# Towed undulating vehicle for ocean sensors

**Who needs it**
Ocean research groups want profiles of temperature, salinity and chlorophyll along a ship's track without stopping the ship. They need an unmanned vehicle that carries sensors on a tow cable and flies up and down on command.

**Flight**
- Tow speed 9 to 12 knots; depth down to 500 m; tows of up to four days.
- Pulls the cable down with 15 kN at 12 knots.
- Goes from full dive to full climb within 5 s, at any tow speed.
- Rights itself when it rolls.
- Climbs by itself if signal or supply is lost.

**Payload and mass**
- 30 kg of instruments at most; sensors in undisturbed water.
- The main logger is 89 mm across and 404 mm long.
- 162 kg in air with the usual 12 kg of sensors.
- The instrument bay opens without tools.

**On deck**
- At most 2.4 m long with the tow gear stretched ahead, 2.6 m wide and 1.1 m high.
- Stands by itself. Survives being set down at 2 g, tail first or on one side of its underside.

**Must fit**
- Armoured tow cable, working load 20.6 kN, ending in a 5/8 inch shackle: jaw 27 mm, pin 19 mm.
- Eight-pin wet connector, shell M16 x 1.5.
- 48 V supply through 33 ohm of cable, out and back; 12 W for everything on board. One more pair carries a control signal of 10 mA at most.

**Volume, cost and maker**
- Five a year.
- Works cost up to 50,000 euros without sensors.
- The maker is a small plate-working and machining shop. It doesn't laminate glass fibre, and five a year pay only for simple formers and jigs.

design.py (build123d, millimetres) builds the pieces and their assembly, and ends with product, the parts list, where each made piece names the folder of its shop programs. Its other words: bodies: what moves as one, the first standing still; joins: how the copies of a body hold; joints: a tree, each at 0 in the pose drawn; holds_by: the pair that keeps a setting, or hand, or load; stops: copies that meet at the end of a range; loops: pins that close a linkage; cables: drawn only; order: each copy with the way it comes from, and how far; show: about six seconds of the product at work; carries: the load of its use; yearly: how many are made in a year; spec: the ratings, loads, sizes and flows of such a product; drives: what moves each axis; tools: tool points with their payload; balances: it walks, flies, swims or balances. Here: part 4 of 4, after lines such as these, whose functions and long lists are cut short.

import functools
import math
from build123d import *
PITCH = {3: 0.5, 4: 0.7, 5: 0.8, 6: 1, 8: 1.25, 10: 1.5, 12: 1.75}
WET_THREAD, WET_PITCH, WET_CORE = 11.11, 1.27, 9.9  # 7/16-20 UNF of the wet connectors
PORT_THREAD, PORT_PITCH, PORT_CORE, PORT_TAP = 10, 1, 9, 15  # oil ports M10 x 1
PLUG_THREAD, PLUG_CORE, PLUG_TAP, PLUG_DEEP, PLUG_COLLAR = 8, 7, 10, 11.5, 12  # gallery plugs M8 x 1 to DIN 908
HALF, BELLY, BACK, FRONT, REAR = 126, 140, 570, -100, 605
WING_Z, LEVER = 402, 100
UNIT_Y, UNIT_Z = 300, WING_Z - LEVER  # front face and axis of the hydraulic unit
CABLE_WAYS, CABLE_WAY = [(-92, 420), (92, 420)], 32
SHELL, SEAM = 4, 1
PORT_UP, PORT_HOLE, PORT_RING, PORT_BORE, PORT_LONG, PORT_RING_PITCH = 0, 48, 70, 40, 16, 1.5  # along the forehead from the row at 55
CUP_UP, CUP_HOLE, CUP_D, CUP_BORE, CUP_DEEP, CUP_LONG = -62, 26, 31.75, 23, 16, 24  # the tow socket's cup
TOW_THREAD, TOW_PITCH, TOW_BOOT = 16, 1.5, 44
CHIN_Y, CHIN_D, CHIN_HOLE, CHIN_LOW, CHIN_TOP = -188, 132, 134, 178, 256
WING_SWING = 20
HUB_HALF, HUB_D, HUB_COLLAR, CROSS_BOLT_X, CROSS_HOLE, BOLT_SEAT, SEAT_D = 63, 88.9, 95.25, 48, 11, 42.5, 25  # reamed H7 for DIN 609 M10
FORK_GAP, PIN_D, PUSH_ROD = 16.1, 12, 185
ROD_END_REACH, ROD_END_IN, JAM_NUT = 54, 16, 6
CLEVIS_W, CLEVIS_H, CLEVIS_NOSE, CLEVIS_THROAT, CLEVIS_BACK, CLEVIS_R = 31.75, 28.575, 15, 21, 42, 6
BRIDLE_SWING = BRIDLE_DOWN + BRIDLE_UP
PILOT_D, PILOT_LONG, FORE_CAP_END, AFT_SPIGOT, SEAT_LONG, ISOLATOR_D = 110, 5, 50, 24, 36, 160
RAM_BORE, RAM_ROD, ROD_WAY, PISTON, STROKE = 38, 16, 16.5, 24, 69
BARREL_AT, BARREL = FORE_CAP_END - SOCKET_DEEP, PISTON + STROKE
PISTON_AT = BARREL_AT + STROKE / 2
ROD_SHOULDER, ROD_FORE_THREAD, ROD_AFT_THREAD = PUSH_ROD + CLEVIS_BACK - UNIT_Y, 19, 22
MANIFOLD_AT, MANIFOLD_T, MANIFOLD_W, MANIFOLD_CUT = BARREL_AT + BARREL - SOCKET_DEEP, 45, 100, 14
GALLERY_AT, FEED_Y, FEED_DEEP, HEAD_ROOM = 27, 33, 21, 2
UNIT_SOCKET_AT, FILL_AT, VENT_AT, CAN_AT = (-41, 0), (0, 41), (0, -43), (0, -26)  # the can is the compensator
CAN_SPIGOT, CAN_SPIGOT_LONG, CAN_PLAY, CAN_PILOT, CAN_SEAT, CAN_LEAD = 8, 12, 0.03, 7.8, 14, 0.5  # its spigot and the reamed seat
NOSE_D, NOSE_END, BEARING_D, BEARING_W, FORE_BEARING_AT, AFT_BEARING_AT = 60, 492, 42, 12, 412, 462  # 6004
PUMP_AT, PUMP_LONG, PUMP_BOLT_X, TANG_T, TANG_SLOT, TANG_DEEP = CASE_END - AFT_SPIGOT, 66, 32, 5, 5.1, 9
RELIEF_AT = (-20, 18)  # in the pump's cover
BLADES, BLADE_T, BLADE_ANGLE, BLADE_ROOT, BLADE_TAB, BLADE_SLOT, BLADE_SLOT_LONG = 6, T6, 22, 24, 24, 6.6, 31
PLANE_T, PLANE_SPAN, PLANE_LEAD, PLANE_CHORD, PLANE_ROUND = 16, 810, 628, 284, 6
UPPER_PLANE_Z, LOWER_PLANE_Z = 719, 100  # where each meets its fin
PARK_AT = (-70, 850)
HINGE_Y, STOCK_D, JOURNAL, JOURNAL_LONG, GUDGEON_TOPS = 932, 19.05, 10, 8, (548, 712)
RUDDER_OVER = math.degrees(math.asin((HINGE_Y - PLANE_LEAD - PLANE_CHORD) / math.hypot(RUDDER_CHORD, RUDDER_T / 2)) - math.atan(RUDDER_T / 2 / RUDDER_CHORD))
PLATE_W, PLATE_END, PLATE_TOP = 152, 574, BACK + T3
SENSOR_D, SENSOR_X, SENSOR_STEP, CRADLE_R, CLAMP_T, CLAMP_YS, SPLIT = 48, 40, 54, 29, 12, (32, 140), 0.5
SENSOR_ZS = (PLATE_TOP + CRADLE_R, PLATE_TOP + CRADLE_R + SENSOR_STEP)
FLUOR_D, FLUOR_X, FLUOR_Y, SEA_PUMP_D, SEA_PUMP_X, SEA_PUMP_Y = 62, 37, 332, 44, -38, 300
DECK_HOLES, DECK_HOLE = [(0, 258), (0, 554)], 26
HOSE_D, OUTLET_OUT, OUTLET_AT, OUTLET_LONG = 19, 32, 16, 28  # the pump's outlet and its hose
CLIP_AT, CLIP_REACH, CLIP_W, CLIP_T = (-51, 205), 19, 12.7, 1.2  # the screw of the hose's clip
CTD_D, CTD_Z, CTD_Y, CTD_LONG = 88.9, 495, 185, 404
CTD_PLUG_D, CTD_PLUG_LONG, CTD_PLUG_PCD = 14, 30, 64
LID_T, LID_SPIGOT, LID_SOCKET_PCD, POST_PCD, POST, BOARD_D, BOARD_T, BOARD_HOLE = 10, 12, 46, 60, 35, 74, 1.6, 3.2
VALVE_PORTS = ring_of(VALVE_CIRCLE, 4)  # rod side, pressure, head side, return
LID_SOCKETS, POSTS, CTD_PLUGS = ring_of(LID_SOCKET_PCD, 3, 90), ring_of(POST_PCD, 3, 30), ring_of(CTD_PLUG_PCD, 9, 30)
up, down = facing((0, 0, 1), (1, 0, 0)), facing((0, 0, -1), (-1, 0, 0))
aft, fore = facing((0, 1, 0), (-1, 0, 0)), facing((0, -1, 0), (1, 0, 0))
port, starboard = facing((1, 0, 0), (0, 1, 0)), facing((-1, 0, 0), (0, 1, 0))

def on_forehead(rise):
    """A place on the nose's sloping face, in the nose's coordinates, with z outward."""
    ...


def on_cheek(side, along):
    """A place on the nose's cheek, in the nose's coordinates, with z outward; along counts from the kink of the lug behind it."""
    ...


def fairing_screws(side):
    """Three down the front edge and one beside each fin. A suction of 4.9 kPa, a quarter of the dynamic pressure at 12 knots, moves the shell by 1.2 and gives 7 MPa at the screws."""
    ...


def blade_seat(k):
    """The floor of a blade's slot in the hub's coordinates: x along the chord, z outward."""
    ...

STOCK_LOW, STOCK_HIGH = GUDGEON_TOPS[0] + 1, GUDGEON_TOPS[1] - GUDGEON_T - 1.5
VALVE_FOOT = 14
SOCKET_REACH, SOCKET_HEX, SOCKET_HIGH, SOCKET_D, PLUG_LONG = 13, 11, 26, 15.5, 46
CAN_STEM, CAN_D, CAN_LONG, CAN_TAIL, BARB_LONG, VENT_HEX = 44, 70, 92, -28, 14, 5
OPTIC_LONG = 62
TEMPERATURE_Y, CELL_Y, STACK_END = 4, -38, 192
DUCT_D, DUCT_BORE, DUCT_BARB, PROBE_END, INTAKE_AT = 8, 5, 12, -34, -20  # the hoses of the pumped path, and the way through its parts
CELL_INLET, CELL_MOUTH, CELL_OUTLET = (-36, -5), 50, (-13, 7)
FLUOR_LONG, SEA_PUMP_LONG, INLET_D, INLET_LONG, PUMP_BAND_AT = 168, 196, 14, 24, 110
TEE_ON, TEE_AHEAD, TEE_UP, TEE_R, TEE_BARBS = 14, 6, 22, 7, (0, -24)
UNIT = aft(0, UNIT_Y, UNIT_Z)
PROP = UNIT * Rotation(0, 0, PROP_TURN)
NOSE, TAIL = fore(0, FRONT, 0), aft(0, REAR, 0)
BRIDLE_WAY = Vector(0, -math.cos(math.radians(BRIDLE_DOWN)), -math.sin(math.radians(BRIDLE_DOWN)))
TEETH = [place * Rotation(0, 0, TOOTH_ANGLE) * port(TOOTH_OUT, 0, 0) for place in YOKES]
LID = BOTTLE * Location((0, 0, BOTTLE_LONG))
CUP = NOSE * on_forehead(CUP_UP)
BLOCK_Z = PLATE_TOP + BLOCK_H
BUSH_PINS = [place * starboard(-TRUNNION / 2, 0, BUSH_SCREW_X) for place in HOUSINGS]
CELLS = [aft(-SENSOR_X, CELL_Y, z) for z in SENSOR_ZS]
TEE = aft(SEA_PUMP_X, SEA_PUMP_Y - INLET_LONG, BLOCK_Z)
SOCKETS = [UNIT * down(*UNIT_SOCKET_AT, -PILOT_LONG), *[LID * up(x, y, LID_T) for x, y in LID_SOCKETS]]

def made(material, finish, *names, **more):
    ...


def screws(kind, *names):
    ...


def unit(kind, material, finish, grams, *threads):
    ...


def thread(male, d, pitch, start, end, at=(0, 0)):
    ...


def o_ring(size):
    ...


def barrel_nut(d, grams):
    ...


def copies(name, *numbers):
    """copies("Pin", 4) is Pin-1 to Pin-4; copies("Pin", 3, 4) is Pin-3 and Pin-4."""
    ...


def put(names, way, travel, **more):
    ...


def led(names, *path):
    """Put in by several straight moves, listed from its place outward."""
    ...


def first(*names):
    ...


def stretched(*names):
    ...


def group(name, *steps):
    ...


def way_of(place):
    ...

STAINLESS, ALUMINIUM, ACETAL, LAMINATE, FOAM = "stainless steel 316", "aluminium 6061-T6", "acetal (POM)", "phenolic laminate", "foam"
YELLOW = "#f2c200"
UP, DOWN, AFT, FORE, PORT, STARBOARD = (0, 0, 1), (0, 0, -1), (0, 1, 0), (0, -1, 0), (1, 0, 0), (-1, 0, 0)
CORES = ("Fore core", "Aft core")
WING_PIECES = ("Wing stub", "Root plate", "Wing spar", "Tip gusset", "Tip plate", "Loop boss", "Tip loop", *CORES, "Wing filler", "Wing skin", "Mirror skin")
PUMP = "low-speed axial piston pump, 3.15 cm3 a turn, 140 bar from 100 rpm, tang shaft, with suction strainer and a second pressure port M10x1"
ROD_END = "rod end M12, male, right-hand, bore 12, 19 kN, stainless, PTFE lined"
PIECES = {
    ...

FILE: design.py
    **made(STAINLESS, "stainless steel", "Piston rod", threads=[thread(True, 12, 1.75, ROD_SHOULDER - 4, ROD_SHOULDER - ROD_FORE_THREAD), thread(True, 12, 1.75, PISTON_AT + 4, PISTON_AT + ROD_AFT_THREAD)]),
    **made(STAINLESS, "stainless steel", "Clevis", threads=[thread(False, 12, 1.75, CLEVIS_BACK, CLEVIS_THROAT)]),
    **made("phosphor bronze", "bronze", "Piston", threads=[thread(False, 12, 1.75, 0, PISTON)]),
    **made(ALUMINIUM, "dark grey anodised aluminium", "Front cap", "Unit case", "Rear cap", "Manifold", "Gland", "Bottle", "Bottle lid"),
    **made(ALUMINIUM, f"{YELLOW} paint", "Rudder arm"),
    **made(ACETAL, "white plastic", "Shaft bush", "Bridle bush", "Saddle ring", "Unit isolator", "Bottle isolator"),
    **made(ACETAL, "black plastic", "Sensor cradle", "Sensor spacer", "Sensor cap", "Rear cradle", "Rear clamp", "CTD collar", "CTD cap"),
    **made("ASA", f"{YELLOW} plastic", "Nose", "Port fairing", "Starboard fairing", "Wing skin", "Mirror skin"),
    **made(FOAM, "#c8b98a plastic", *CORES),
    **made(LAMINATE, f"{YELLOW} paint", "Upper fin", "Tailplane", "Tail strap", "Cove", "Rudder blade"),
    **made("cast iron", "#77786c paint", "Keel"),
    **made("FR4", "green", "Junction board"),
    **screws("ISO4762 M3x8", "Board screw"),
    **screws("ISO4762 M4x20", "Lid screw"),
    **screws("ISO4762 M4x25", "Valve screw", "Compensator screw"),
    **screws("ISO4762 M5x20", "Saddle screw"),
    **screws("ISO4762 M5x25", "Gland screw"),
    **screws("ISO4762 M5x30", "Case screw"),
    **screws("ISO4762 M6x20", "Cradle screw"),
    **screws("ISO4762 M6x25", "Collar screw", "Bottle screw", "Unit screw"),
    **screws("ISO4762 M6x30", "Gudgeon screw"),
    **screws("ISO4762 M6x35", "Pinch screw"),
    **screws("ISO4762 M6x80", "Pump screw", "Altimeter screw"),
    **screws("ISO4762 M6x50", "Clamp screw", "Stack screw"),
    **screws("ISO4762 M6x130", "Tie bolt"),
    **screws("ISO4762 M8x20", "Strut screw"),
    **screws("ISO4762 M8x25", "Keel anode screw"),
    **screws("ISO4762 M8x35", "Anode screw"),
    **screws("ISO4762 M8x45", "Fin screw"),
    **screws("ISO4762 M8x100", "Foot screw"),
    **screws("ISO4762 M10x130", "Keel screw"),
    **screws("ISO4017 M6x60", "Fin bolt"),
    **screws("ISO7380 M5x8", "Shaft bush screw"),
    **screws("ISO7380 M5x10", "Nose screw", "Fairing screw"),
    **screws("ISO7380 M5x25", "Bridle bush screw"),
    **screws("ISO7380 M6x16", "Clip screw"),
    **screws("ISO7380 M6x25", "Tang screw"),
    **screws("ISO7380 M8x20", "Housing screw"),
    **screws("ISO7380 M8x25", "Weight screw"),
    **screws("ISO7380 M8x35", "Stop screw"),
    **screws("ISO10642 M5x20", "Strap screw"),
    **screws("ISO10642 M5x40", "Arm screw"),
    **screws("ISO10642 M8x35", "Flange screw"),
    **screws("ISO10642 M8x60", "Tailplane screw"),
    **screws("ISO7040 M6", "Tang nut", "Fin nut", "Clip nut"),
    **screws("ISO7040 M8", "Anode nut", "Cheek nut"),
    **screws("ISO7040 M10", "Pivot nut", "Wing nut"),
    **screws("ISO7040 M12", "Impeller nut"),
    **screws("ISO4035 M12", "Jam nut"),
    **screws("ISO7089 M8", "Anode washer"),
    **screws("ISO7089 M10", "Pivot washer", "Wing washer"),
    **screws("ISO7089 M12", "Impeller washer"),
    "Bearing outer ring": {"bought": "BEARING 6004"},
    "Bearing inner ring": {"bought": "BEARING 6004"},
    "Case O-ring": o_ring("123x3"),
    "Barrel O-ring": o_ring("43x2"),
    "Transfer O-ring": o_ring("9.5x1.5"),
    "Piston O-ring": o_ring("33x3"),
    "Lid O-ring": o_ring("77x2"),
    "Sleeve O-ring": o_ring("17.5x1.5"),
    "Rod seal": unit("hydraulic rod seal 16 x 24 x 5, polyurethane u-cup, 400 bar", "polyurethane 93 shore a", "blue rubber", 1.2),
    "Scraper": unit("rod scraper 16 x 24 x 4, nbr, with a stainless ring for pressing in", "rubber NBR", "black rubber", 1.5),
    "Shaft seal": unit("rotary shaft seal 25 x 40 x 7, type A, nbr, stainless spring", "rubber NBR", "black rubber", 11.8),
    "Rod guide": unit("plain sleeve bush 16 x 18 x 10, plastic, for service under water", "filled pps with solid lubricant", "dark grey plastic", 0.9),
    "Screw sleeve": unit("insulating shoulder washer M6, head 13 x 3.2, sleeve 8 x 6, glass-epoxy G10", "FR4", "#b9c49a plastic", 0.8),
    "Tailplane barrel nut": barrel_nut(8, 19.7),
    "Gudgeon barrel nut": barrel_nut(6, 10),
    "Arm barrel nut": barrel_nut(5, 4.9),
    "Grommet": unit("rubber grommet for a hole of 32 in a wall of 6.35, bore 26, epdm", "rubber EPDM", "black rubber", 5),
    "Deck grommet": unit("rubber grommet for a hole of 26 in a wall of 5, bore 20, epdm", "rubber EPDM", "black rubber", 3.5),
    "Circlip": {**unit("bore circlip DIN 472 42 x 1.75, groove 44.5 x 1.85", "spring steel", "blackened steel", 5.4), "flexible": True},
    "Key": unit("parallel key DIN6885 A 5 x 5 x 20, A4", STAINLESS, "stainless steel", 3.7),
    "Rudder bush": unit("flanged plain bush 10 x 12 x 7, flange 18, plastic", "filled pa6 with solid lubricant", "dark grey plastic", 0.5),
    "Stop sleeve": unit("spacer sleeve 8.4 x 14 x 18, A4", STAINLESS, "stainless steel", 14),
    "Standoff": unit("hexagon standoff M3 x 35, male-female, brass", "brass C360", "brass", 7, thread(True, 3, 0.5, 0, -6), thread(False, 3, 0.5, POST, POST - 8)),
    "Top screw": unit("knurled thumb screw M5 x 14, head 13 x 10, with locking patch, A4", STAINLESS, "stainless steel", 10, thread(True, 5, 0.8, 0, -14)),
    "Belly screw": unit("knurled thumb screw M6 x 14, with collar, head 16 x 14, with locking patch, A4", STAINLESS, "stainless steel", 20, thread(True, 6, 1, 0, -14)),
    "Wing bolt": unit("hexagon fitted bolt DIN609 M10 x 105, shank 11 k6, A4", STAINLESS, "stainless steel", 88, thread(True, 10, 1.5, -2 * BOLT_SEAT, -105)),
    "Loop boss": unit("spacer sleeve 13 x 22 x 12, A4", STAINLESS, "stainless steel", 24),
    "Wing filler": unit("pourable syntactic epoxy resin, slow cure, 0.64 g/cm3, rated to 700 m", "epoxy resin with hollow glass beads", "#e8e4d8 plastic", 555),
    "Hose clip": unit("P-clip for a hose of 19, 12.7 wide, hole 6.6, A4", STAINLESS, "stainless steel", 13),
    "Oil plug": unit("screw plug DIN908 M8x1 with captive seal, A4", STAINLESS, "stainless steel", 5.1, thread(True, PLUG_THREAD, PORT_PITCH, 0, -8)),
    "Vent tail": unit("hose barb fitting M10x1, hose 4 mm, straight, with seal, A4", STAINLESS, "stainless steel", 12, thread(True, PORT_THREAD, PORT_PITCH, 0, -8)),
    "Fill plug": unit("self-sealing test coupling, series 1215, M10x1 with seal and sealing cap, A4", STAINLESS, "stainless steel", 40, thread(True, PORT_THREAD, PORT_PITCH, 0, -8)),
    "Pivot screw": unit("shoulder screw ISO7379 12 x 30, M10, A4", STAINLESS, "stainless steel", 52, thread(True, 10, 1.5, -30, -46)),
    "Rod end": unit(ROD_END, STAINLESS, "stainless steel", 59, thread(True, 12, 1.75, -21, -ROD_END_REACH)),
    "Rod end ball": unit(ROD_END, STAINLESS, "chrome", 26),
    "Piston pump": unit(PUMP, ALUMINIUM, "aluminium", 1100, thread(False, PORT_THREAD, PORT_PITCH, -PUMP_LONG, PORT_TAP - PUMP_LONG, RELIEF_AT)),
    "Pump shaft": unit(PUMP, "case-hardening steel 16MnCr5", "bright steel", 50),
    "Servo valve": unit("two-stage servo valve ISO 10372 size 01, 4 l/min, coil 1000 ohm 10 mA, mechanical null bias 10%, with port seals", STAINLESS, "stainless steel", 190),
    "Relief valve": unit("screw-in relief valve M10x1 with seal, set to 70 bar", "steel C45", "zinc steel", 50, thread(True, PORT_THREAD, PORT_PITCH, 0, -10)),
    "Oil filter": unit("in-line pressure filter 10 um with check valve, M10x1 with seal, 210 bar", ALUMINIUM, "aluminium", 60, thread(True, PORT_THREAD, PORT_PITCH, 0, -10)),
    "Compensator": unit("spring-loaded diaphragm pressure compensator 150 cm3, 0.25 to 0.45 bar over ambient, spigot 8 with cross thread M4, tail for a 4 mm hose", STAINLESS, "stainless steel", 330,
                        {"male": False, "d": 4, "pitch": PITCH[4], "from": [0, -CAN_SPIGOT / 2, -CAN_SPIGOT_LONG / 2], "to": [0, CAN_SPIGOT / 2, -CAN_SPIGOT_LONG / 2]}),
    "Anode": unit("zinc disc anode 52 x 14", "zinc", "zinc", 190),
    **{name: unit("zinc rod anode 16 x 50, stud M8", "zinc", "zinc", 75, thread(True, 8, 1.25, 0, -10)) for name in ("Unit anode", "Bottle anode")},
    "Wet socket": unit("wet-mate bulkhead connector, 8 pins, keyed, 7/16-20 UNF, 300 V 5 A, with face seal and leads", STAINLESS, "stainless steel", 55,
                       thread(True, WET_THREAD, WET_PITCH, 0, -SOCKET_REACH), thread(True, SOCKET_D, 1.5, SOCKET_HEX, SOCKET_HIGH)),
    "Tow socket": unit("wet-mate in-line connector moulded onto its cable, 8 pins, keyed, shell M16x1.5, 300 V 5 A, 1000 m", STAINLESS, "stainless steel", 55, thread(True, TOW_THREAD, TOW_PITCH, 0, 1 - CUP_LONG)),
    "Wet plug": unit("wet-mate cable plug, 8 pins, keyed, with locking sleeve, 300 V 5 A", ACETAL, "black plastic", 30, thread(False, SOCKET_D, 1.5, 0, SOCKET_HIGH - SOCKET_HEX)),
    "Parked plug": unit("wet-mate plug on its parking stud M6", ACETAL, "#5a1f1c plastic", 30, thread(True, 6, 1, 0, -12)),
    "CTD": unit("CTD logger with depth gauge, 12 V 2 W, 1000 m, with a second supply input and current-limited outputs for its sensors", "titanium grade 2", "titanium", 4500),
    "Temperature sensor": unit("oceanographic temperature sensor in a pumped duct, 12 V 0.3 W", "titanium grade 2", "#d4d6da paint", 700),
    "Conductivity sensor": unit("oceanographic conductivity sensor with guarded flow-through cell and hose barbs, 12 V 0.2 W", ALUMINIUM, "#ddd5c6 paint", 800),
    "Fluorometer": unit("chlorophyll fluorometer, 12 V 1 W", "titanium grade 2", "#8a8e96 paint", 1100),
    "Sea pump": unit("submersible sensor pump, 12 V 3 W, inlet M14x1.5, with hose barb and clamps", "titanium grade 2", "#55585e paint", 700, thread(True, INLET_D, 1.5, -INLET_LONG + TEE_ON + 4, -INLET_LONG)),
    "Pump tee": unit("branch fitting M14x1.5 with air bleed and two barbs for 8 mm hose, with clamps", ACETAL, "white plastic", 18, thread(False, INLET_D, 1.5, TEE_ON, 0)),
    "Optical sensor": unit("optical backscatter sensor with M48x1.5 hood, 12 V 0.5 W", "titanium grade 2", "#4a4a46 paint", 300, thread(False, PORT_HOLE, PORT_RING_PITCH, 0, -20)),
    "Altimeter": unit("acoustic altimeter 200 kHz, beam raked 25 degrees, 12 V 1.5 W", STAINLESS, "stainless steel", 2400),
}

BODIES = {
    "body": ["Side plate-1"],
    "bridle": [*copies("Bridle arm", 2), *copies("Bridle hub", 2), *copies("Bridle bush", 2), *copies("Bridle bush screw", 2)],
    "wings": ["Cross shaft-1", "Lever hub-1", *copies("Lever cheek", 2), *[c for name in ("Wing bolt", "Wing washer", "Wing nut", *WING_PIECES) for c in copies(name, 2)],
              "Rod end ball-1", "Pivot screw-1", "Pivot washer-1", "Pivot nut-1"],
    "ram": ["Piston rod-1", "Piston-1", "Piston O-ring-1", "Clevis-1", "Rod end ball-2", "Pivot screw-2", "Pivot washer-2", "Pivot nut-2"],
    "push rod": ["Push rod-1", *copies("Rod end", 2), *copies("Jam nut", 2)],
    "impeller": ["Impeller shaft-1", "Pump shaft-1", *copies("Bearing inner ring", 2), "Seal sleeve-1", "Sleeve O-ring-1", "Key-1", "Impeller hub-1", *copies("Impeller blade", BLADES),
                 "Impeller washer-1", "Impeller nut-1"],
    "rudder": ["Rudder stock-1", "Rudder tang-1", "Rudder blade-1", *copies("Tang screw", 3), *copies("Tang nut", 3), "Rudder arm-1", *copies("Arm screw", 3), *copies("Arm barrel nut", 3),
               "Rudder weight-1", "Weight screw-1"],
}

# All welds are TIG, pickled and passivated; skins, cores, coves and the socket's cup are bonded with an elastic structural adhesive, and the wings' filler bonds as it cures.
# Screws without a lock nut carry a nylon locking patch. Shaft, stubs and fitted bolts go in with anti-seize paste.
# The anodising is masked under the heads of case, gland and lid screws and under the anodes, so that each housing is one conductor with its own zinc.
# The shaft seals stand back to back, one lip to the oil and one to the sea; the room between the lips is packed full of grease.
JOINS = [
    *[[side, name, "weld"] for side in copies("Side plate", 2) for name in ("Front bulkhead-1", "Thrust bulkhead-1", "Rear bulkhead-1", "Stop bar-1")],
    *[[name, "Front bulkhead-1", "weld"] for name in ("Top cleat-1", "Keel cleat-1")],
    *[[name, "Thrust bulkhead-1", "weld"] for name in ("Keel cleat-2", "Lower fin-1")],
    *[[name, "Rear bulkhead-1", "weld"] for name in ("Top cleat-2", *copies("Belly cleat", 2), "Lower fin-1")],
    ["Fin flange-1", "Lower fin-1", "weld"],
    *[[f"Fin side-{k}", name, "weld"] for k in (1, 2) for name in ("Lower fin-1", "Rear bulkhead-1", f"Fin lug-{2 * k}")],
    *[[f"Fin cheek-{k}", name, "weld"] for k in (1, 2) for name in ("Rear bulkhead-1", f"Fin lug-{2 * k - 1}")],
    ["Panel band-1", "Top panel-1", "weld"],
    ["Socket cup-1", "Nose-1", "glue"],
    *[[name, "Front bulkhead-1", "weld"] for name in (*copies("Nose lug", 2), "Chin shelf-1")],
    *[[name, "Rear bulkhead-1", "weld"] for name in copies("Tail lug", 2)],
    *[[f"{a}-{k}", f"{b}-{k}", how] for k in (1, 2) for a, b, how in (
        ("Shaft bush", "Bush housing", "press"), ("Bridle bush", "Bridle hub", "press"), ("Rudder bush", "Gudgeon", "press"), ("Bridle arm", "Bridle hub", "weld"), ("Housing pad", "Side plate", "weld"),
        ("Root plate", "Wing stub", "weld"), ("Wing spar", "Wing stub", "weld"), *[(name, "Wing spar", "weld") for name in ("Tip gusset", "Tip plate")],
        *[(name, "Tip plate", "weld") for name in ("Tip gusset", "Loop boss", "Tip loop")], ("Tip loop", "Loop boss", "weld"),
        *[(core, name, "glue") for core in (*CORES, "Wing filler") for name in ("Wing skin", "Mirror skin", "Root plate")], ("Wing skin", "Mirror skin", "glue"), ("Fore core", "Tip plate", "glue"),
        *[("Wing filler", name, "glue") for name in (*CORES, "Wing stub", "Wing spar", "Tip gusset", "Tip plate")])],
    ["Bridle arm-1", "Bridle arm-2", "weld"],
    *[[name, "Lever hub-1", "weld"] for name in copies("Lever cheek", 2)],
    *[[name, "Impeller hub-1", "weld"] for name in copies("Impeller blade", BLADES)],
    *[[name, "Impeller shaft-1", "press"] for name in copies("Bearing inner ring", 2)],
    *[[name, "Rear cap-1", "press"] for name in copies("Shaft seal", 2)],
    *[[name, "Gland-1", "press"] for name in ("Scraper-1", "Rod guide-1")],
    ["Rudder tang-1", "Rudder stock-1", "weld"],
    *[[runner, strut, "weld"] for runner in copies("Runner", 2) for strut in ("Front strut-1", "Cross strut-1")],
    ["After foot-1", "Cross strut-1", "weld"],
    *[[name, "Upper fin-1", "glue"] for name in copies("Cove", 2)],
    *[["CTD-1", name, "clamp"] for name in copies("CTD cap", 2)],
    *[[f"{name} sensor-{k}", layer, "clamp"] for name in ("Temperature", "Conductivity") for k, layer in ((1, "Sensor cradle-2"), (2, "Sensor cap-2"))],
    *[[name, "Rear clamp-1", "clamp"] for name in ("Fluorometer-1", "Sea pump-1")],
]


def wing_steps(k, out, top):
    inward, under = [-v for v in out], [-v for v in top]
    return group(f"wing {k}", first(f"Wing stub-{k}"), put(f"Root plate-{k}", inward, 140), put(f"Wing spar-{k}", out, 30), put(f"Tip gusset-{k}", AFT, 30),
                 put(f"Tip plate-{k}", out, 20), put(f"Loop boss-{k}", out, 20), put(f"Tip loop-{k}", out, 30), put(f"Fore core-{k}", FORE, 150), put(f"Aft core-{k}", AFT, 520),
                 put(f"Mirror skin-{k}", under, 90), {"put": [f"Wing filler-{k}"], "in_place": "poured"}, put(f"Wing skin-{k}", top, 90))


# After welding, the frame's seats and the bridle's hubs are bored and faced in line, and the bridle's shims are chosen.
# Lever, cross shaft and both welded wing frames are then plugged together on the bench, both chords level. Each pilot hole is drilled out and reamed through all six walls at once,
# the first bolt going in before the second hole is cut; the four pieces are match-marked and taken apart.
ORDER = [
    group("keelson", first("Lower fin-1"), put("Fin side-1", PORT, 20), put("Fin side-2", STARBOARD, 20)),
    *[group(f"side {k}", first(f"Side plate-{k}"), put(f"Housing pad-{k}", way, 20)) for k, way in ((1, STARBOARD), (2, PORT))],
    group("frame", first("@side 1"), put(["Front bulkhead-1", "Thrust bulkhead-1", "Rear bulkhead-1"], STARBOARD, 30), put("@side 2", STARBOARD, 30),
          put("Stop bar-1", PORT, 320), put("@keelson", DOWN, 100), put("Fin flange-1", DOWN, 20), put(copies("Top cleat", 2), UP, 30), put([*copies("Belly cleat", 2), *copies("Keel cleat", 2)], DOWN, 30),
          put([*copies("Nose lug", 2), "Chin shelf-1"], FORE, 30), put([*copies("Tail lug", 2), *copies("Fin cheek", 2)], AFT, 30), put(copies("Fin lug", 2), PORT, 30), put(copies("Fin lug", 3, 4), STARBOARD, 30)),
    first("@frame"),
    led("Saddle ring-1", (0, -40, 0), (0, 0, 400)),
    put(copies("Saddle screw", 4), AFT, 30),
    led(copies("Anode", 2), (0, -40, 0), (0, 0, -120)), put(copies("Anode screw", 2), FORE, 40), put(copies("Anode nut", 2), AFT, 20),
    put(copies("Grommet", 2), FORE, 15),

    group("bottle", first("Bottle lid-1"), put(copies("Wet socket", 2, 4), AFT, 30), stretched("Lid O-ring-1"), put(copies("Standoff", 3), FORE, 20), put("Junction board-1", FORE, 20),
          put(copies("Board screw", 3), FORE, 20), put("Bottle-1", FORE, 80), put(copies("Lid screw", 6), AFT, 30), put("Bottle anode-1", AFT, 20), put("Bottle isolator-1", FORE, 15)),
    led("@bottle", (0, 60, 0), (0, 0, -160)),
    put(copies("Screw sleeve", 4), FORE, 15), put(copies("Bottle screw", 4), FORE, 35), put(copies("Wet plug", 2, 4), AFT, 25),

    group("piston", first("Piston rod-1"), put("Piston-1", AFT, 30), stretched("Piston O-ring-1")),
    group("barrel", first("Ram barrel-1"), stretched(*copies("Barrel O-ring", 2))),
    group("transfer", first("Transfer tube-1"), stretched(*copies("Transfer O-ring", 2))),
    group("manifold", first("Manifold-1"), put("Oil plug-2", STARBOARD, 15), put("Oil plug-3", UP, 15)),
    group("spindle", first("Impeller shaft-1"), put(["Bearing inner ring-1", "Bearing outer ring-1"], FORE, 45), put(["Bearing inner ring-2", "Bearing outer ring-2"], AFT, 115),
          stretched("Sleeve O-ring-1"), put("Seal sleeve-1", AFT, 100)),
    group("gland", first("Gland-1"), put("Rod guide-1", FORE, 20)),

    group("rear end", first("Rear cap-1"), put("@spindle", FORE, 200), put("Circlip-1", FORE, 45), put("Shaft seal-1", AFT, 95), put("Shaft seal-2", AFT, 95),
          put(["Piston pump-1", "Pump shaft-1"], FORE, 35), put("Relief valve-1", FORE, 20), put(copies("Pump screw", 2), FORE, 90), stretched("Case O-ring-2")),
    group("hydraulic unit", first("Front cap-1"), put("Oil plug-1", STARBOARD, 15), put("Wet socket-1", FORE, 25), put("Rod seal-1", FORE, 15), put("@gland", FORE, 15), put(copies("Gland screw", 3), FORE, 35),
          put("Scraper-1", FORE, 15), put("Vent tail-1", AFT, 20), put(["@barrel"], AFT, 20), put("@transfer", AFT, 20), put("@piston", AFT, 220), put("@manifold", AFT, 70),
          put(copies("Tie bolt", 4), AFT, 140), put("Servo valve-1", AFT, 20), put(copies("Valve screw", 4), AFT, 35), put("Oil filter-1", AFT, 20),
          put("Compensator-1", AFT, 70), put("Compensator screw-1", DOWN, 35),
          stretched("Case O-ring-1"), put("Unit case-1", AFT, 300), put(copies("Case screw", 6), FORE, 40), put("@rear end", AFT, 120), put(copies("Case screw", 7, 12), AFT, 40),
          put("Fill plug-1", FORE, 20), put("Clevis-1", FORE, 30), put("Unit anode-1", FORE, 20), put("Unit anode-2", AFT, 20)),
    put("Upper fin-1", AFT, 250), put(copies("Fin screw", 4), PORT, 60), put(copies("Cheek nut", 4), STARBOARD, 25), put("Fin bolt-1", STARBOARD, 70), put("Fin nut-1", PORT, 45),
    put([*copies("Tailplane barrel nut", 3), *copies("Gudgeon barrel nut", 4)], STARBOARD, 30),
    led("Unit isolator-1", (0, 30, 0), (0, 0, 400)), put("@hydraulic unit", AFT, 760),
    *[step for name, k in (("Screw sleeve", 4), ("Unit screw", 0)) for step in (led(copies(name, k + 1, k + 4), (0, -35, 0), (0, 0, 320)), led(copies(name, k + 5, k + 6), (0, -65, 0), (0, 0, -140)))],
    put("Wet plug-1", FORE, 25),

    led("CTD collar-1", (0, 20, 0), (0, 0, 150)), led("CTD collar-2", (0, -40, 0), (0, 0, 150)),
    put(copies("Collar screw", 2), FORE, 35), put(copies("Collar screw", 3, 4), AFT, 35),
    group("nose", first("Nose-1"), put("Port ring-1", way_of(CUP), 25), *[put(name, [-v for v in way_of(CUP)], 40) for name in ("Socket cup-1", "Tow socket-1", "Optical sensor-1")]),
    put("@nose", FORE, 150), put(copies("Nose screw", 2), way_of(NOSE * on_cheek(1, 0)), 20), put(copies("Nose screw", 3, 4), way_of(NOSE * on_cheek(-1, 0)), 20),
    put("Altimeter-1", DOWN, 160), put(copies("Altimeter screw", 4), DOWN, 90),

    group("bridle", first("Bridle arm-1"), put("Bridle arm-2", STARBOARD, 30), put(copies("Bridle hub", 2), list(-BRIDLE_WAY), 30), put("Bridle bush-1", STARBOARD, 40), put("Bridle bush-2", PORT, 40),
          put(copies("Bridle bush screw", 2), way_of(TEETH[0]), 35)),
    put("@bridle", FORE, 420), put(copies("Bridle shim", 2), UP, 150),
    *[step for k, s in ((1, 1), (2, -1)) for step in (group(f"housing {k}", first(f"Bush housing-{k}"), put(f"Shaft bush-{k}", (-s, 0, 0), 100), put(f"Shaft bush screw-{k}", way_of(BUSH_PINS[k - 1]), 45)),
                                                      led(f"@housing {k}", (-42 * s, 0, 0), (0, 0, 260)),
                                                      put(copies("Housing screw", 5 * k - 4, 5 * k), (s, 0, 0), 40), put(f"Stop sleeve-{k}", (s, 0, 0), 40), put(f"Stop screw-{k}", (s, 0, 0), 50))],
    group("lever", first("Lever hub-1"), put("Lever cheek-1", PORT, 70), put("Lever cheek-2", STARBOARD, 70)),
    put("@lever", UP, 300), put("Cross shaft-1", PORT, 330),
    group("push rod", first("Push rod-1"), put("Jam nut-1", FORE, 15), put("Jam nut-2", AFT, 15), put(["Rod end-1", "Rod end ball-1"], FORE, 40), put(["Rod end-2", "Rod end ball-2"], AFT, 40)),
    led("@push rod", (0, 6, 31), (0, 44, 0), (-70, 0, 0), (0, 0, -340)),
    *[led(f"Pivot {name}-{k}", (out, 0, 0), (0, way, 0), (0, 0, -320)) for k, way in ((1, 110), (2, -40)) for name, out in (("screw", 55), ("washer", -25), ("nut", -25))],
    wing_steps(1, PORT, UP), put("@wing 1", PORT, 140), wing_steps(2, STARBOARD, DOWN), put("@wing 2", STARBOARD, 140),
    led(copies("Wing bolt", 2), (0, 110, 0), (0, 0, -330)), *[led(copies(name, 2), (0, -22, 0), (0, 0, 90), (0, 60, 0), (0, 0, 130)) for name in ("Wing washer", "Wing nut")],
    led("CTD-1", (0, -25, 0), (0, 0, 200)), put("CTD cap-1", UP, 100), led("CTD cap-2", (0, 0, 2), (0, -30, 0), (0, 0, 100)), put(copies("Pinch screw", 4), UP, 60),

    put("Port fairing-1", PORT, 140), put("Starboard fairing-1", STARBOARD, 140),
    *[put(f"Fairing screw-{k + 1}", way_of(TAIL * place), 20) for k, place in enumerate(fairing_screws(-1) + fairing_screws(1))],
    put("Key-1", way_of(PROP * port(0, 0, 0)), 15),
    group("impeller", first("Impeller hub-1"), *[put(f"Impeller blade-{k + 1}", way_of(PROP * blade_seat(k)), 20) for k in range(BLADES)]),
    put("@impeller", AFT, 160), put("Impeller washer-1", AFT, 30), put("Impeller nut-1", AFT, 30),
    put("Cove-1", PORT, 30), put("Cove-2", STARBOARD, 30),
    *[step for k, way, screw in ((1, UP, "Tailplane screw"), (2, DOWN, "Flange screw"))
      for step in (put(f"Tailplane-{k}", way, 60), put(f"Tail strap-{k}", way, 20), put(copies("Strap screw", 6 * k - 5, 6 * k), way, 30), put(copies(screw, 3), way, 70))],
    put("Parked plug-1", UP, 25),
    group("upper gudgeon", first("Gudgeon-2"), put("Rudder bush-2", DOWN, 15)), put("@upper gudgeon", AFT, 40), put(copies("Gudgeon screw", 3, 4), AFT, 40),
    group("stock", first("Rudder stock-1"), put("Rudder tang-1", AFT, 20)), led("@stock", (0, 0, -15), (0, 60, 0)),
    group("lower gudgeon", first("Gudgeon-1"), put("Rudder bush-1", UP, 15)), led("@lower gudgeon", (0, 0, -15), (0, 60, 0)), put(copies("Gudgeon screw", 2), AFT, 40),
    group("rudder", first("Rudder blade-1"), put(copies("Arm barrel nut", 3), AFT, 20), put("Rudder arm-1", UP, 20), put(copies("Arm screw", 3), UP, 50), put("Rudder weight-1", UP, 20), put("Weight screw-1", DOWN, 30)),
    put("@rudder", PORT, 100), put(copies("Tang screw", 3), FORE, 35), put(copies("Tang nut", 3), AFT, 20),

    group("skid", first("Front strut-1", "Cross strut-1"), put("Runner-1", PORT, 30), put("Runner-2", STARBOARD, 30), put("After foot-1", UP, 20)),
    group("undercarriage", first("@skid"), put("Keel foot-1", UP, 20), put(copies("Strut screw", 2), UP, 30), put("Keel-1", UP, 30), put(copies("Foot screw", 4), UP, 110),
          put("Anode-3", DOWN, 30), put("Anode washer-1", DOWN, 15), put("Keel anode screw-1", DOWN, 35)),
    put("@undercarriage", DOWN, 420), put(copies("Keel screw", 4), DOWN, 140),
    put("Belly panel-1", PORT, 130), put("Mirror panel-1", STARBOARD, 130), *[led(copies("Belly screw", k, k + 2), (0, 0, -20), (side * 160, 0, 0)) for side, k in ((1, 1), (-1, 4))],
    group("sea pump", first("Sea pump-1"), put("Pump tee-1", FORE, 25)),
    group("back", first("Top panel-1"), put("Panel band-1", UP, 100), put("Instrument plate-1", UP, 20), put([*copies("Sensor cradle", 2), "Rear cradle-1", "Hose clip-1"], UP, 20),
          put(copies("Cradle screw", 6), DOWN, 30), put("Clip screw-1", UP, 25), put("Clip nut-1", DOWN, 20), put(copies("Deck grommet", 2), UP, 15),
          put(["Temperature sensor-1", "Conductivity sensor-1", "Fluorometer-1"], UP, 50), put("@sea pump", UP, 50), put([*copies("Sensor spacer", 2), "Rear clamp-1"], UP, 50), put(copies("Stack screw", 2), DOWN, 60),
          put(["Temperature sensor-2", "Conductivity sensor-2"], UP, 40), put(copies("Sensor cap", 2), UP, 40), put([*copies("Stack screw", 3, 4), *copies("Clamp screw", 2)], UP, 70)),
    put("@back", UP, 100), put(copies("Top screw", 4), UP, 25),
]


def lead(d, finish, *stations):
    """A cable or hose on the body through points (x, y, z); a station (point, way) also gives its direction there."""
    points = [Vector(*(s[0] if len(s) == 2 else s)) for s in stations]
    ways = [Vector(*s[1]) if len(s) == 2 else (here - points[k - 1]).normalized() + (points[k + 1] - here).normalized() for k, (s, here) in enumerate(zip(stations, points))]
    return {"d": d, "finish": finish, "through": [["body", list(point), list(way.normalized())] for point, way in zip(points, ways)]}


def leaving(place):
    return tuple(place.position), way_of(place)


def entering(place):
    return tuple(place.position), [-v for v in way_of(place)]


BLACK, WIRES, CLEAR_HOSE = "black rubber", "grey plastic", "#e4e6ea plastic"
PLUG_TAILS = [place * up(0, 0, SOCKET_HEX + PLUG_LONG) for place in SOCKETS]  # unit, then the bottle's: valve, CTD, tow cable
SOCKET_TAILS = [place * down(0, 0, -SOCKET_REACH) for place in SOCKETS]
CTD_TAILS = [aft(0, CTD_Y, CTD_Z) * down(x, y, -CTD_PLUG_LONG) for x, y in [*CTD_PLUGS, (0, 0)]]
VALVE_TOP = MANIFOLD_AT + MANIFOLD_T + VALVE_FOOT + 25
CLIP_Z = PLATE_TOP + HOSE_D / 2 + CLIP_T + 0.5
DECK_Z, (FORE_HOLE_Y, AFT_HOLE_Y) = BACK - 16, (y for _, y in DECK_HOLES)


def in_unit(point, way):
    """A station in the hydraulic unit's coordinates."""
    return tuple((UNIT * Location(point)).position), tuple((UNIT * Location(way)).position - UNIT.position)


def hose_loop(side, z, y):
    """A full turn of the pump's hose, which rises 7 to cross itself."""
    r = 20 * side
    return [in_unit((r - r * c, y + 1.75 * k, z - 20 * s), (side * s, 0.06, -c)) for k, (c, s) in enumerate(((1, 0), (0, 1), (-1, 0), (0, -1), (1, 0)))]


def stack_lead(plug, side, tier, lane):
    """From the CTD's front, back over its top and up through the fore deck hole to a sensor of the stack."""
    x, y, z = CTD_TAILS[plug].position
    slot = (side * 4, FORE_HOLE_Y + 8 * tier - 4, BACK)
    return lead(5, BLACK, leaving(CTD_TAILS[plug]), (((x + side * lane) / 2, y - 22, (z + DECK_Z) / 2 - 3 * tier), (side * lane - x, 0, DECK_Z - z)), ((side * lane, y + 6, DECK_Z - 6 * tier), AFT),
                ((side * (lane + 4) / 2, slot[1] - 24, DECK_Z - 6 * tier), AFT), (slot, UP), ((side * SENSOR_X, STACK_END + 24, SENSOR_ZS[tier]), FORE))


def aft_lead(plug, side, lane, slot, *beyond):
    """From the CTD's front, through a cable way of the thrust bulkhead and up through the after deck hole."""
    x, y, z = CTD_TAILS[plug].position
    way_x, way_z = side * CABLE_WAYS[1][0], CABLE_WAYS[1][1] + lane
    return lead(6, BLACK, leaving(CTD_TAILS[plug]), (((x + way_x) / 2, y - 34, (z + way_z) / 2), (way_x - x, 0, way_z - z)), ((way_x, y + 20, way_z), AFT), ((way_x, UNIT_Y + 40, way_z), AFT),
                (side * 84, 480 - lane, 470 + lane / 2), (side * 56, slot[1] - 8, 528), ((side * 26, slot[1], DECK_Z - 3), (-side, 0, 0.15)), ((*slot, BACK + 2), UP), *beyond)


def water_path(tier, droop, bend):
    """The two hoses of one pair of sensors. The first bends down by the angle droop, on the radius bend, into a loop before the stack."""
    tip, mouth = Vector(SENSOR_X, TEMPERATURE_Y + PROBE_END, SENSOR_ZS[tier]), CELLS[tier] * down(*CELL_INLET, CELL_MOUTH - DUCT_BARB)
    way, across = Vector(FORE).rotate(Axis.X, droop), Vector(PORT) * 3.1 * DUCT_D
    centre = Vector((tip.X + mouth.position.X) / 2, tip.Y, tip.Z) + (Vector(UP).rotate(Axis.X, droop) - Vector(UP)) * bend
    loop = [(tuple(at), tuple(heading)) for at, heading in ((centre + across, way), (centre + way * across.length, STARBOARD), (centre - across, -way))]
    outlet, branch = CELLS[tier] * up(*CELL_OUTLET, STACK_END - CELL_Y + DUCT_BARB), TEE * down(TEE_BARBS[tier], TEE_UP, 2 - TEE_AHEAD - TEE_R - DUCT_BARB)
    return lead(DUCT_D, CLEAR_HOSE, (tuple(tip), FORE), *loop, entering(mouth)), lead(DUCT_D, CLEAR_HOSE, leaving(outlet), entering(branch))


# Rails and signals; the deck unit, with its supply, its stop switch and the valve's driver, is a cabinet of its own and is left out.
#   48 V, 0.3 A: deck unit, tow cable, tow socket, bottle plug 4, board J1; fused at 0.5 A, with reverse and surge diodes. 500 m of cable, 33 ohm out and back, leave 39 V of the 17 that the converters need
#   12 V, 0.6 A, for flight: converter U2, J2, bottle plug 3, CTD with its depth gauge, and through it the altimeter; 0.29 A
#   12 V, 0.6 A, for the payload: converter U1, J2, bottle plug 3, CTD, which feeds and reads each sensor and the sea pump by a current-limited lead of its own; 0.46 A
#   valve, +-10 mA into 1000 ohm: the deck unit's depth servo, tow cable, J1, J3, bottle plug 2, unit plug 1, servo valve
#   depth, the servo's only feedback, and all readings: CTD, J2, J1, tow cable, as one serial pair
#   stop: the deck switch cuts the valve's current. Without current, for whatever cause, the valve's mechanical bias sets the wings to climb, on the impeller's oil alone
CABLES = [
    lead(8, BLACK, leaving(CUP * down(0, 0, -CUP_LONG - TOW_BOOT)), (-26, -90, 372), (-62, -40, 334), (-76, 40, 290), (-66, 104, 236), (-40, 108, 208), entering(PLUG_TAILS[3])),
    lead(8, BLACK, leaving(PLUG_TAILS[1]), (20, 140, 262), entering(PLUG_TAILS[0])),
    lead(8, BLACK, leaving(PLUG_TAILS[2]), (56, 116, 218), ((86, 120, 320), UP), (54, 82, 454), (34, 98, 482), entering(CTD_TAILS[9])),
    *[lead(3, WIRES, leaving(SOCKET_TAILS[k + 1]), entering(LID * up(x, y, -LID_SPIGOT - POST + 7))) for k, (x, y) in enumerate(LID_SOCKETS)],
    lead(3, WIRES, leaving(SOCKET_TAILS[0]), leaving(UNIT * up(*UNIT_SOCKET_AT, FORE_CAP_END + 10)), leaving(UNIT * up(-56.5, 0, MANIFOLD_AT - 8)), leaving(UNIT * up(-56.5, 0, MANIFOLD_AT + MANIFOLD_T + 4)),
         entering(UNIT * starboard(-20, 0, VALVE_TOP - 10))),
    stack_lead(0, -1, 0, 34), stack_lead(1, -1, 1, 22), stack_lead(3, 1, 0, 34), stack_lead(2, 1, 1, 22),
    aft_lead(4, 1, 0, (5, AFT_HOLE_Y), ((FLUOR_X, FLUOR_Y + FLUOR_LONG + 16, BLOCK_Z), FORE)),
    aft_lead(8, -1, 7, (-3, AFT_HOLE_Y - 4.5), ((SEA_PUMP_X, SEA_PUMP_Y + SEA_PUMP_LONG + 16, BLOCK_Z), FORE)),
    aft_lead(7, -1, -7, (-3, AFT_HOLE_Y + 4.5), ((-6, 578, 606), (-0.2, 0.7, 1))),
    lead(13, BLACK, ((-6, 578, 606), (-0.2, 0.7, 1)), (-40, 606, 690), (-54, 620, 738), (-70, 700, 758), (-112, 800, 756), ((-116, 836, 749), (0.4, 1, 0)), entering(starboard(PARK_AT[0] - 23, PARK_AT[1], UPPER_PLANE_Z + PLANE_T + 12))),
    lead(6, BLACK, leaving(CTD_TAILS[5]), ((30, 20, 472), FORE), (28, -90, 424), (14, -160, 360), entering(up(0, CHIN_Y, CHIN_TOP + 30))),
    lead(6, BLACK, leaving(CTD_TAILS[6]), ((0, 20, 470), FORE), (0, -50, 460), entering(NOSE * on_forehead(PORT_UP) * down(0, 0, -SHELL - OPTIC_LONG))),
    # oil from the pump to the filter, in two loops that let the rear cap come out of the case; the sea to the compensator
    lead(6, BLACK, leaving(UNIT * down(0, 20, PUMP_AT - PUMP_LONG - 14)), *hose_loop(1, 268, 20), *hose_loop(-1, 254, 27), entering(UNIT * up(0, FEED_Y, MANIFOLD_AT + MANIFOLD_T + 58))),
    lead(6, BLACK, leaving(UNIT * up(*VENT_AT, FORE_CAP_END + VENT_HEX + BARB_LONG)), leaving(UNIT * up(0, -56.5, MANIFOLD_AT - 4)), leaving(UNIT * up(0, -56.5, MANIFOLD_AT + MANIFOLD_T + 4)),
         entering(UNIT * up(*CAN_AT, MANIFOLD_AT + MANIFOLD_T) * down(0, CAN_TAIL, CAN_STEM - BARB_LONG))),
    # sea water, on each tier: in at the temperature sensor's duct, round to its own cell, out at the cell's back to the tee; then through the pump and overboard
    *water_path(0, 25, 60), *water_path(1, 70, 34),
    lead(HOSE_D, "#d9d0c0 rubber", ((SEA_PUMP_X - OUTLET_OUT, SEA_PUMP_Y + OUTLET_AT - OUTLET_LONG, BLOCK_Z), FORE), ((CLIP_AT[0] - CLIP_REACH, CLIP_AT[1] + CLIP_W / 2, CLIP_Z), FORE),
         ((CLIP_AT[0] - CLIP_REACH, CLIP_AT[1] - CLIP_W / 2, CLIP_Z), FORE), ((-130, 139, 582), (-1, -0.05, -0.05)), (-196, 137, 574), (-256, 137, 561), ((-306, 137, 538), (-1, 0, -0.65))),
]


def oil_way(start, end):
    return {"of": "oil", "bar": 70, "in": list((UNIT * Location(start)).position), "out": list((UNIT * Location(end)).position), "bore": 3}


UNDER_VALVE = MANIFOLD_AT + MANIFOLD_T - 2

product = {
    "name": "Towed undulating vehicle",
    "yearly": 5,
    "pieces": PIECES,
    "bodies": BODIES,
    "joins": JOINS,
    "joints": [
        {"name": "wing pitch", "type": "hinge", "on": "body", "moves": "wings", "at": [0, 0, WING_Z], "axis": [-1, 0, 0], "range": [-WING_SWING, WING_SWING]},
        {"name": "ram", "type": "slide", "on": "body", "moves": "ram", "at": [0, UNIT_Y, UNIT_Z], "axis": [0, -1, 0], "range": [-STROKE / 2, STROKE / 2]},
        {"name": "push rod", "type": "hinge", "on": "ram", "moves": "push rod", "at": [0, PUSH_ROD, UNIT_Z], "axis": [1, 0, 0]},
        {"name": "bridle", "type": "hinge", "on": "body", "moves": "bridle", "at": [0, 0, WING_Z], "axis": [-1, 0, 0], "range": [0, BRIDLE_SWING], "holds_by": "load"},
        {"name": "rudder", "type": "hinge", "on": "body", "moves": "rudder", "at": [0, HINGE_Y, STOCK_LOW], "axis": [0, 0, 1], "range": [-RUDDER_OVER, 180 + RUDDER_OVER], "holds_by": "load"},
        {"name": "impeller", "type": "hinge", "on": "body", "moves": "impeller", "at": [0, UNIT_Y + AFT_BEARING_AT, UNIT_Z], "axis": [0, 1, 0]},
    ],
    "loops": [{"between": ["push rod", "wings"], "at": [0, 0, UNIT_Z], "axis": [1, 0, 0]}],
    "stops": [
        {"joint": "ram", "at": STROKE / 2, "between": ["Piston-1", "Front cap-1"]},
        {"joint": "ram", "at": -STROKE / 2, "between": ["Piston-1", "Manifold-1"]},
        {"joint": "bridle", "at": 0, "between": ["Bridle arm-1", "Stop bar-1"]},
        {"joint": "bridle", "at": BRIDLE_SWING, "between": ["Bridle hub-1", "Stop sleeve-1"]},
        {"joint": "rudder", "at": -RUDDER_OVER, "between": ["Rudder blade-1", "Tailplane-1"]},
        {"joint": "rudder", "at": 180 + RUDDER_OVER, "between": ["Rudder blade-1", "Tailplane-1"]},
    ],
    # 933 mm2 on the rod side give 6.5 kN at the relief setting, on a lever of 100: 440 N m after the friction of seals and bushes under full lift. Trapped oil holds the wings.
    # The pump takes 4.2 N m at 70 bar. With 70% of the tow speed round the tail's base, and none behind it, the impeller gives that from 7.2 knots; it then turns at 410 rpm at 9 knots and 650 at 12.
    # At the rated load the rod side needs 53 bar and the head side, of 1134 mm2, 45. At 9 knots the pump gives 1.40 and 1.46 l/min against these, after its slip of 0.001 l/min a bar.
    # With the valve's leak of 0.3, 10 degrees a second take 1.28 l/min on the rod side and 1.49 on the head side: the wings have that speed both ways from 9.2 knots.
    # The ram itself slides; it turns this hinge through push rod and lever
    "drives": [{"joint": "wing pitch", "by": ["Ram barrel-1", "Piston-1"], "rated": 300, "peak": 400, "speed": 10, "brake": False}],
    "tools": [{"on": "Instrument plate-1", "at": [0, 250, PLATE_TOP], "payload_kg": 30}],
    # Both wings pulling down at 20 degrees and 12 knots. With weight and drag that is 17 kN at the tow eye, of the cable's 20.6 kN.
    "carries": [{"on": ["Wing skin-1", "Mirror skin-2"], "newtons": 15000}],
    "balances": True,  # it swims
    "cables": CABLES,
    "order": ORDER,
    "show": [
        {"move": {"bridle": 75, "rudder": 90, "impeller": 240}, "seconds": 1.5},
        {"move": {"wing pitch": -18, "bridle": 105, "rudder": 75, "impeller": 780}, "seconds": 1.8, "steady": True},
        {"move": {"wing pitch": 18, "bridle": 50, "rudder": 105, "impeller": 1860}, "seconds": 3.6, "steady": True},
        {"move": {"wing pitch": 0, "bridle": 70, "rudder": 90, "impeller": 2400}, "seconds": 1.8, "steady": True},
    ],
    "spec": {"grams": 162000, "volts": 48, "watts": 12,
             "flows": [oil_way((*VALVE_PORTS[2], UNDER_VALVE), (0, 9, BARREL_AT + BARREL - 6)), oil_way((*VALVE_PORTS[0], UNDER_VALVE), (0, 12, BARREL_AT + 6)),
                       oil_way((0, FEED_Y, MANIFOLD_AT + GALLERY_AT), (*VALVE_PORTS[1], UNDER_VALVE))],
             "work": [{"drive": "ram", "by": "fluid", "out": "wing pitch", "travel": 2 * WING_SWING, "newtons": 300000, "rated": 6500}],
             "loads": [{"in": "Ram barrel-1", "bar": 70}]},
}
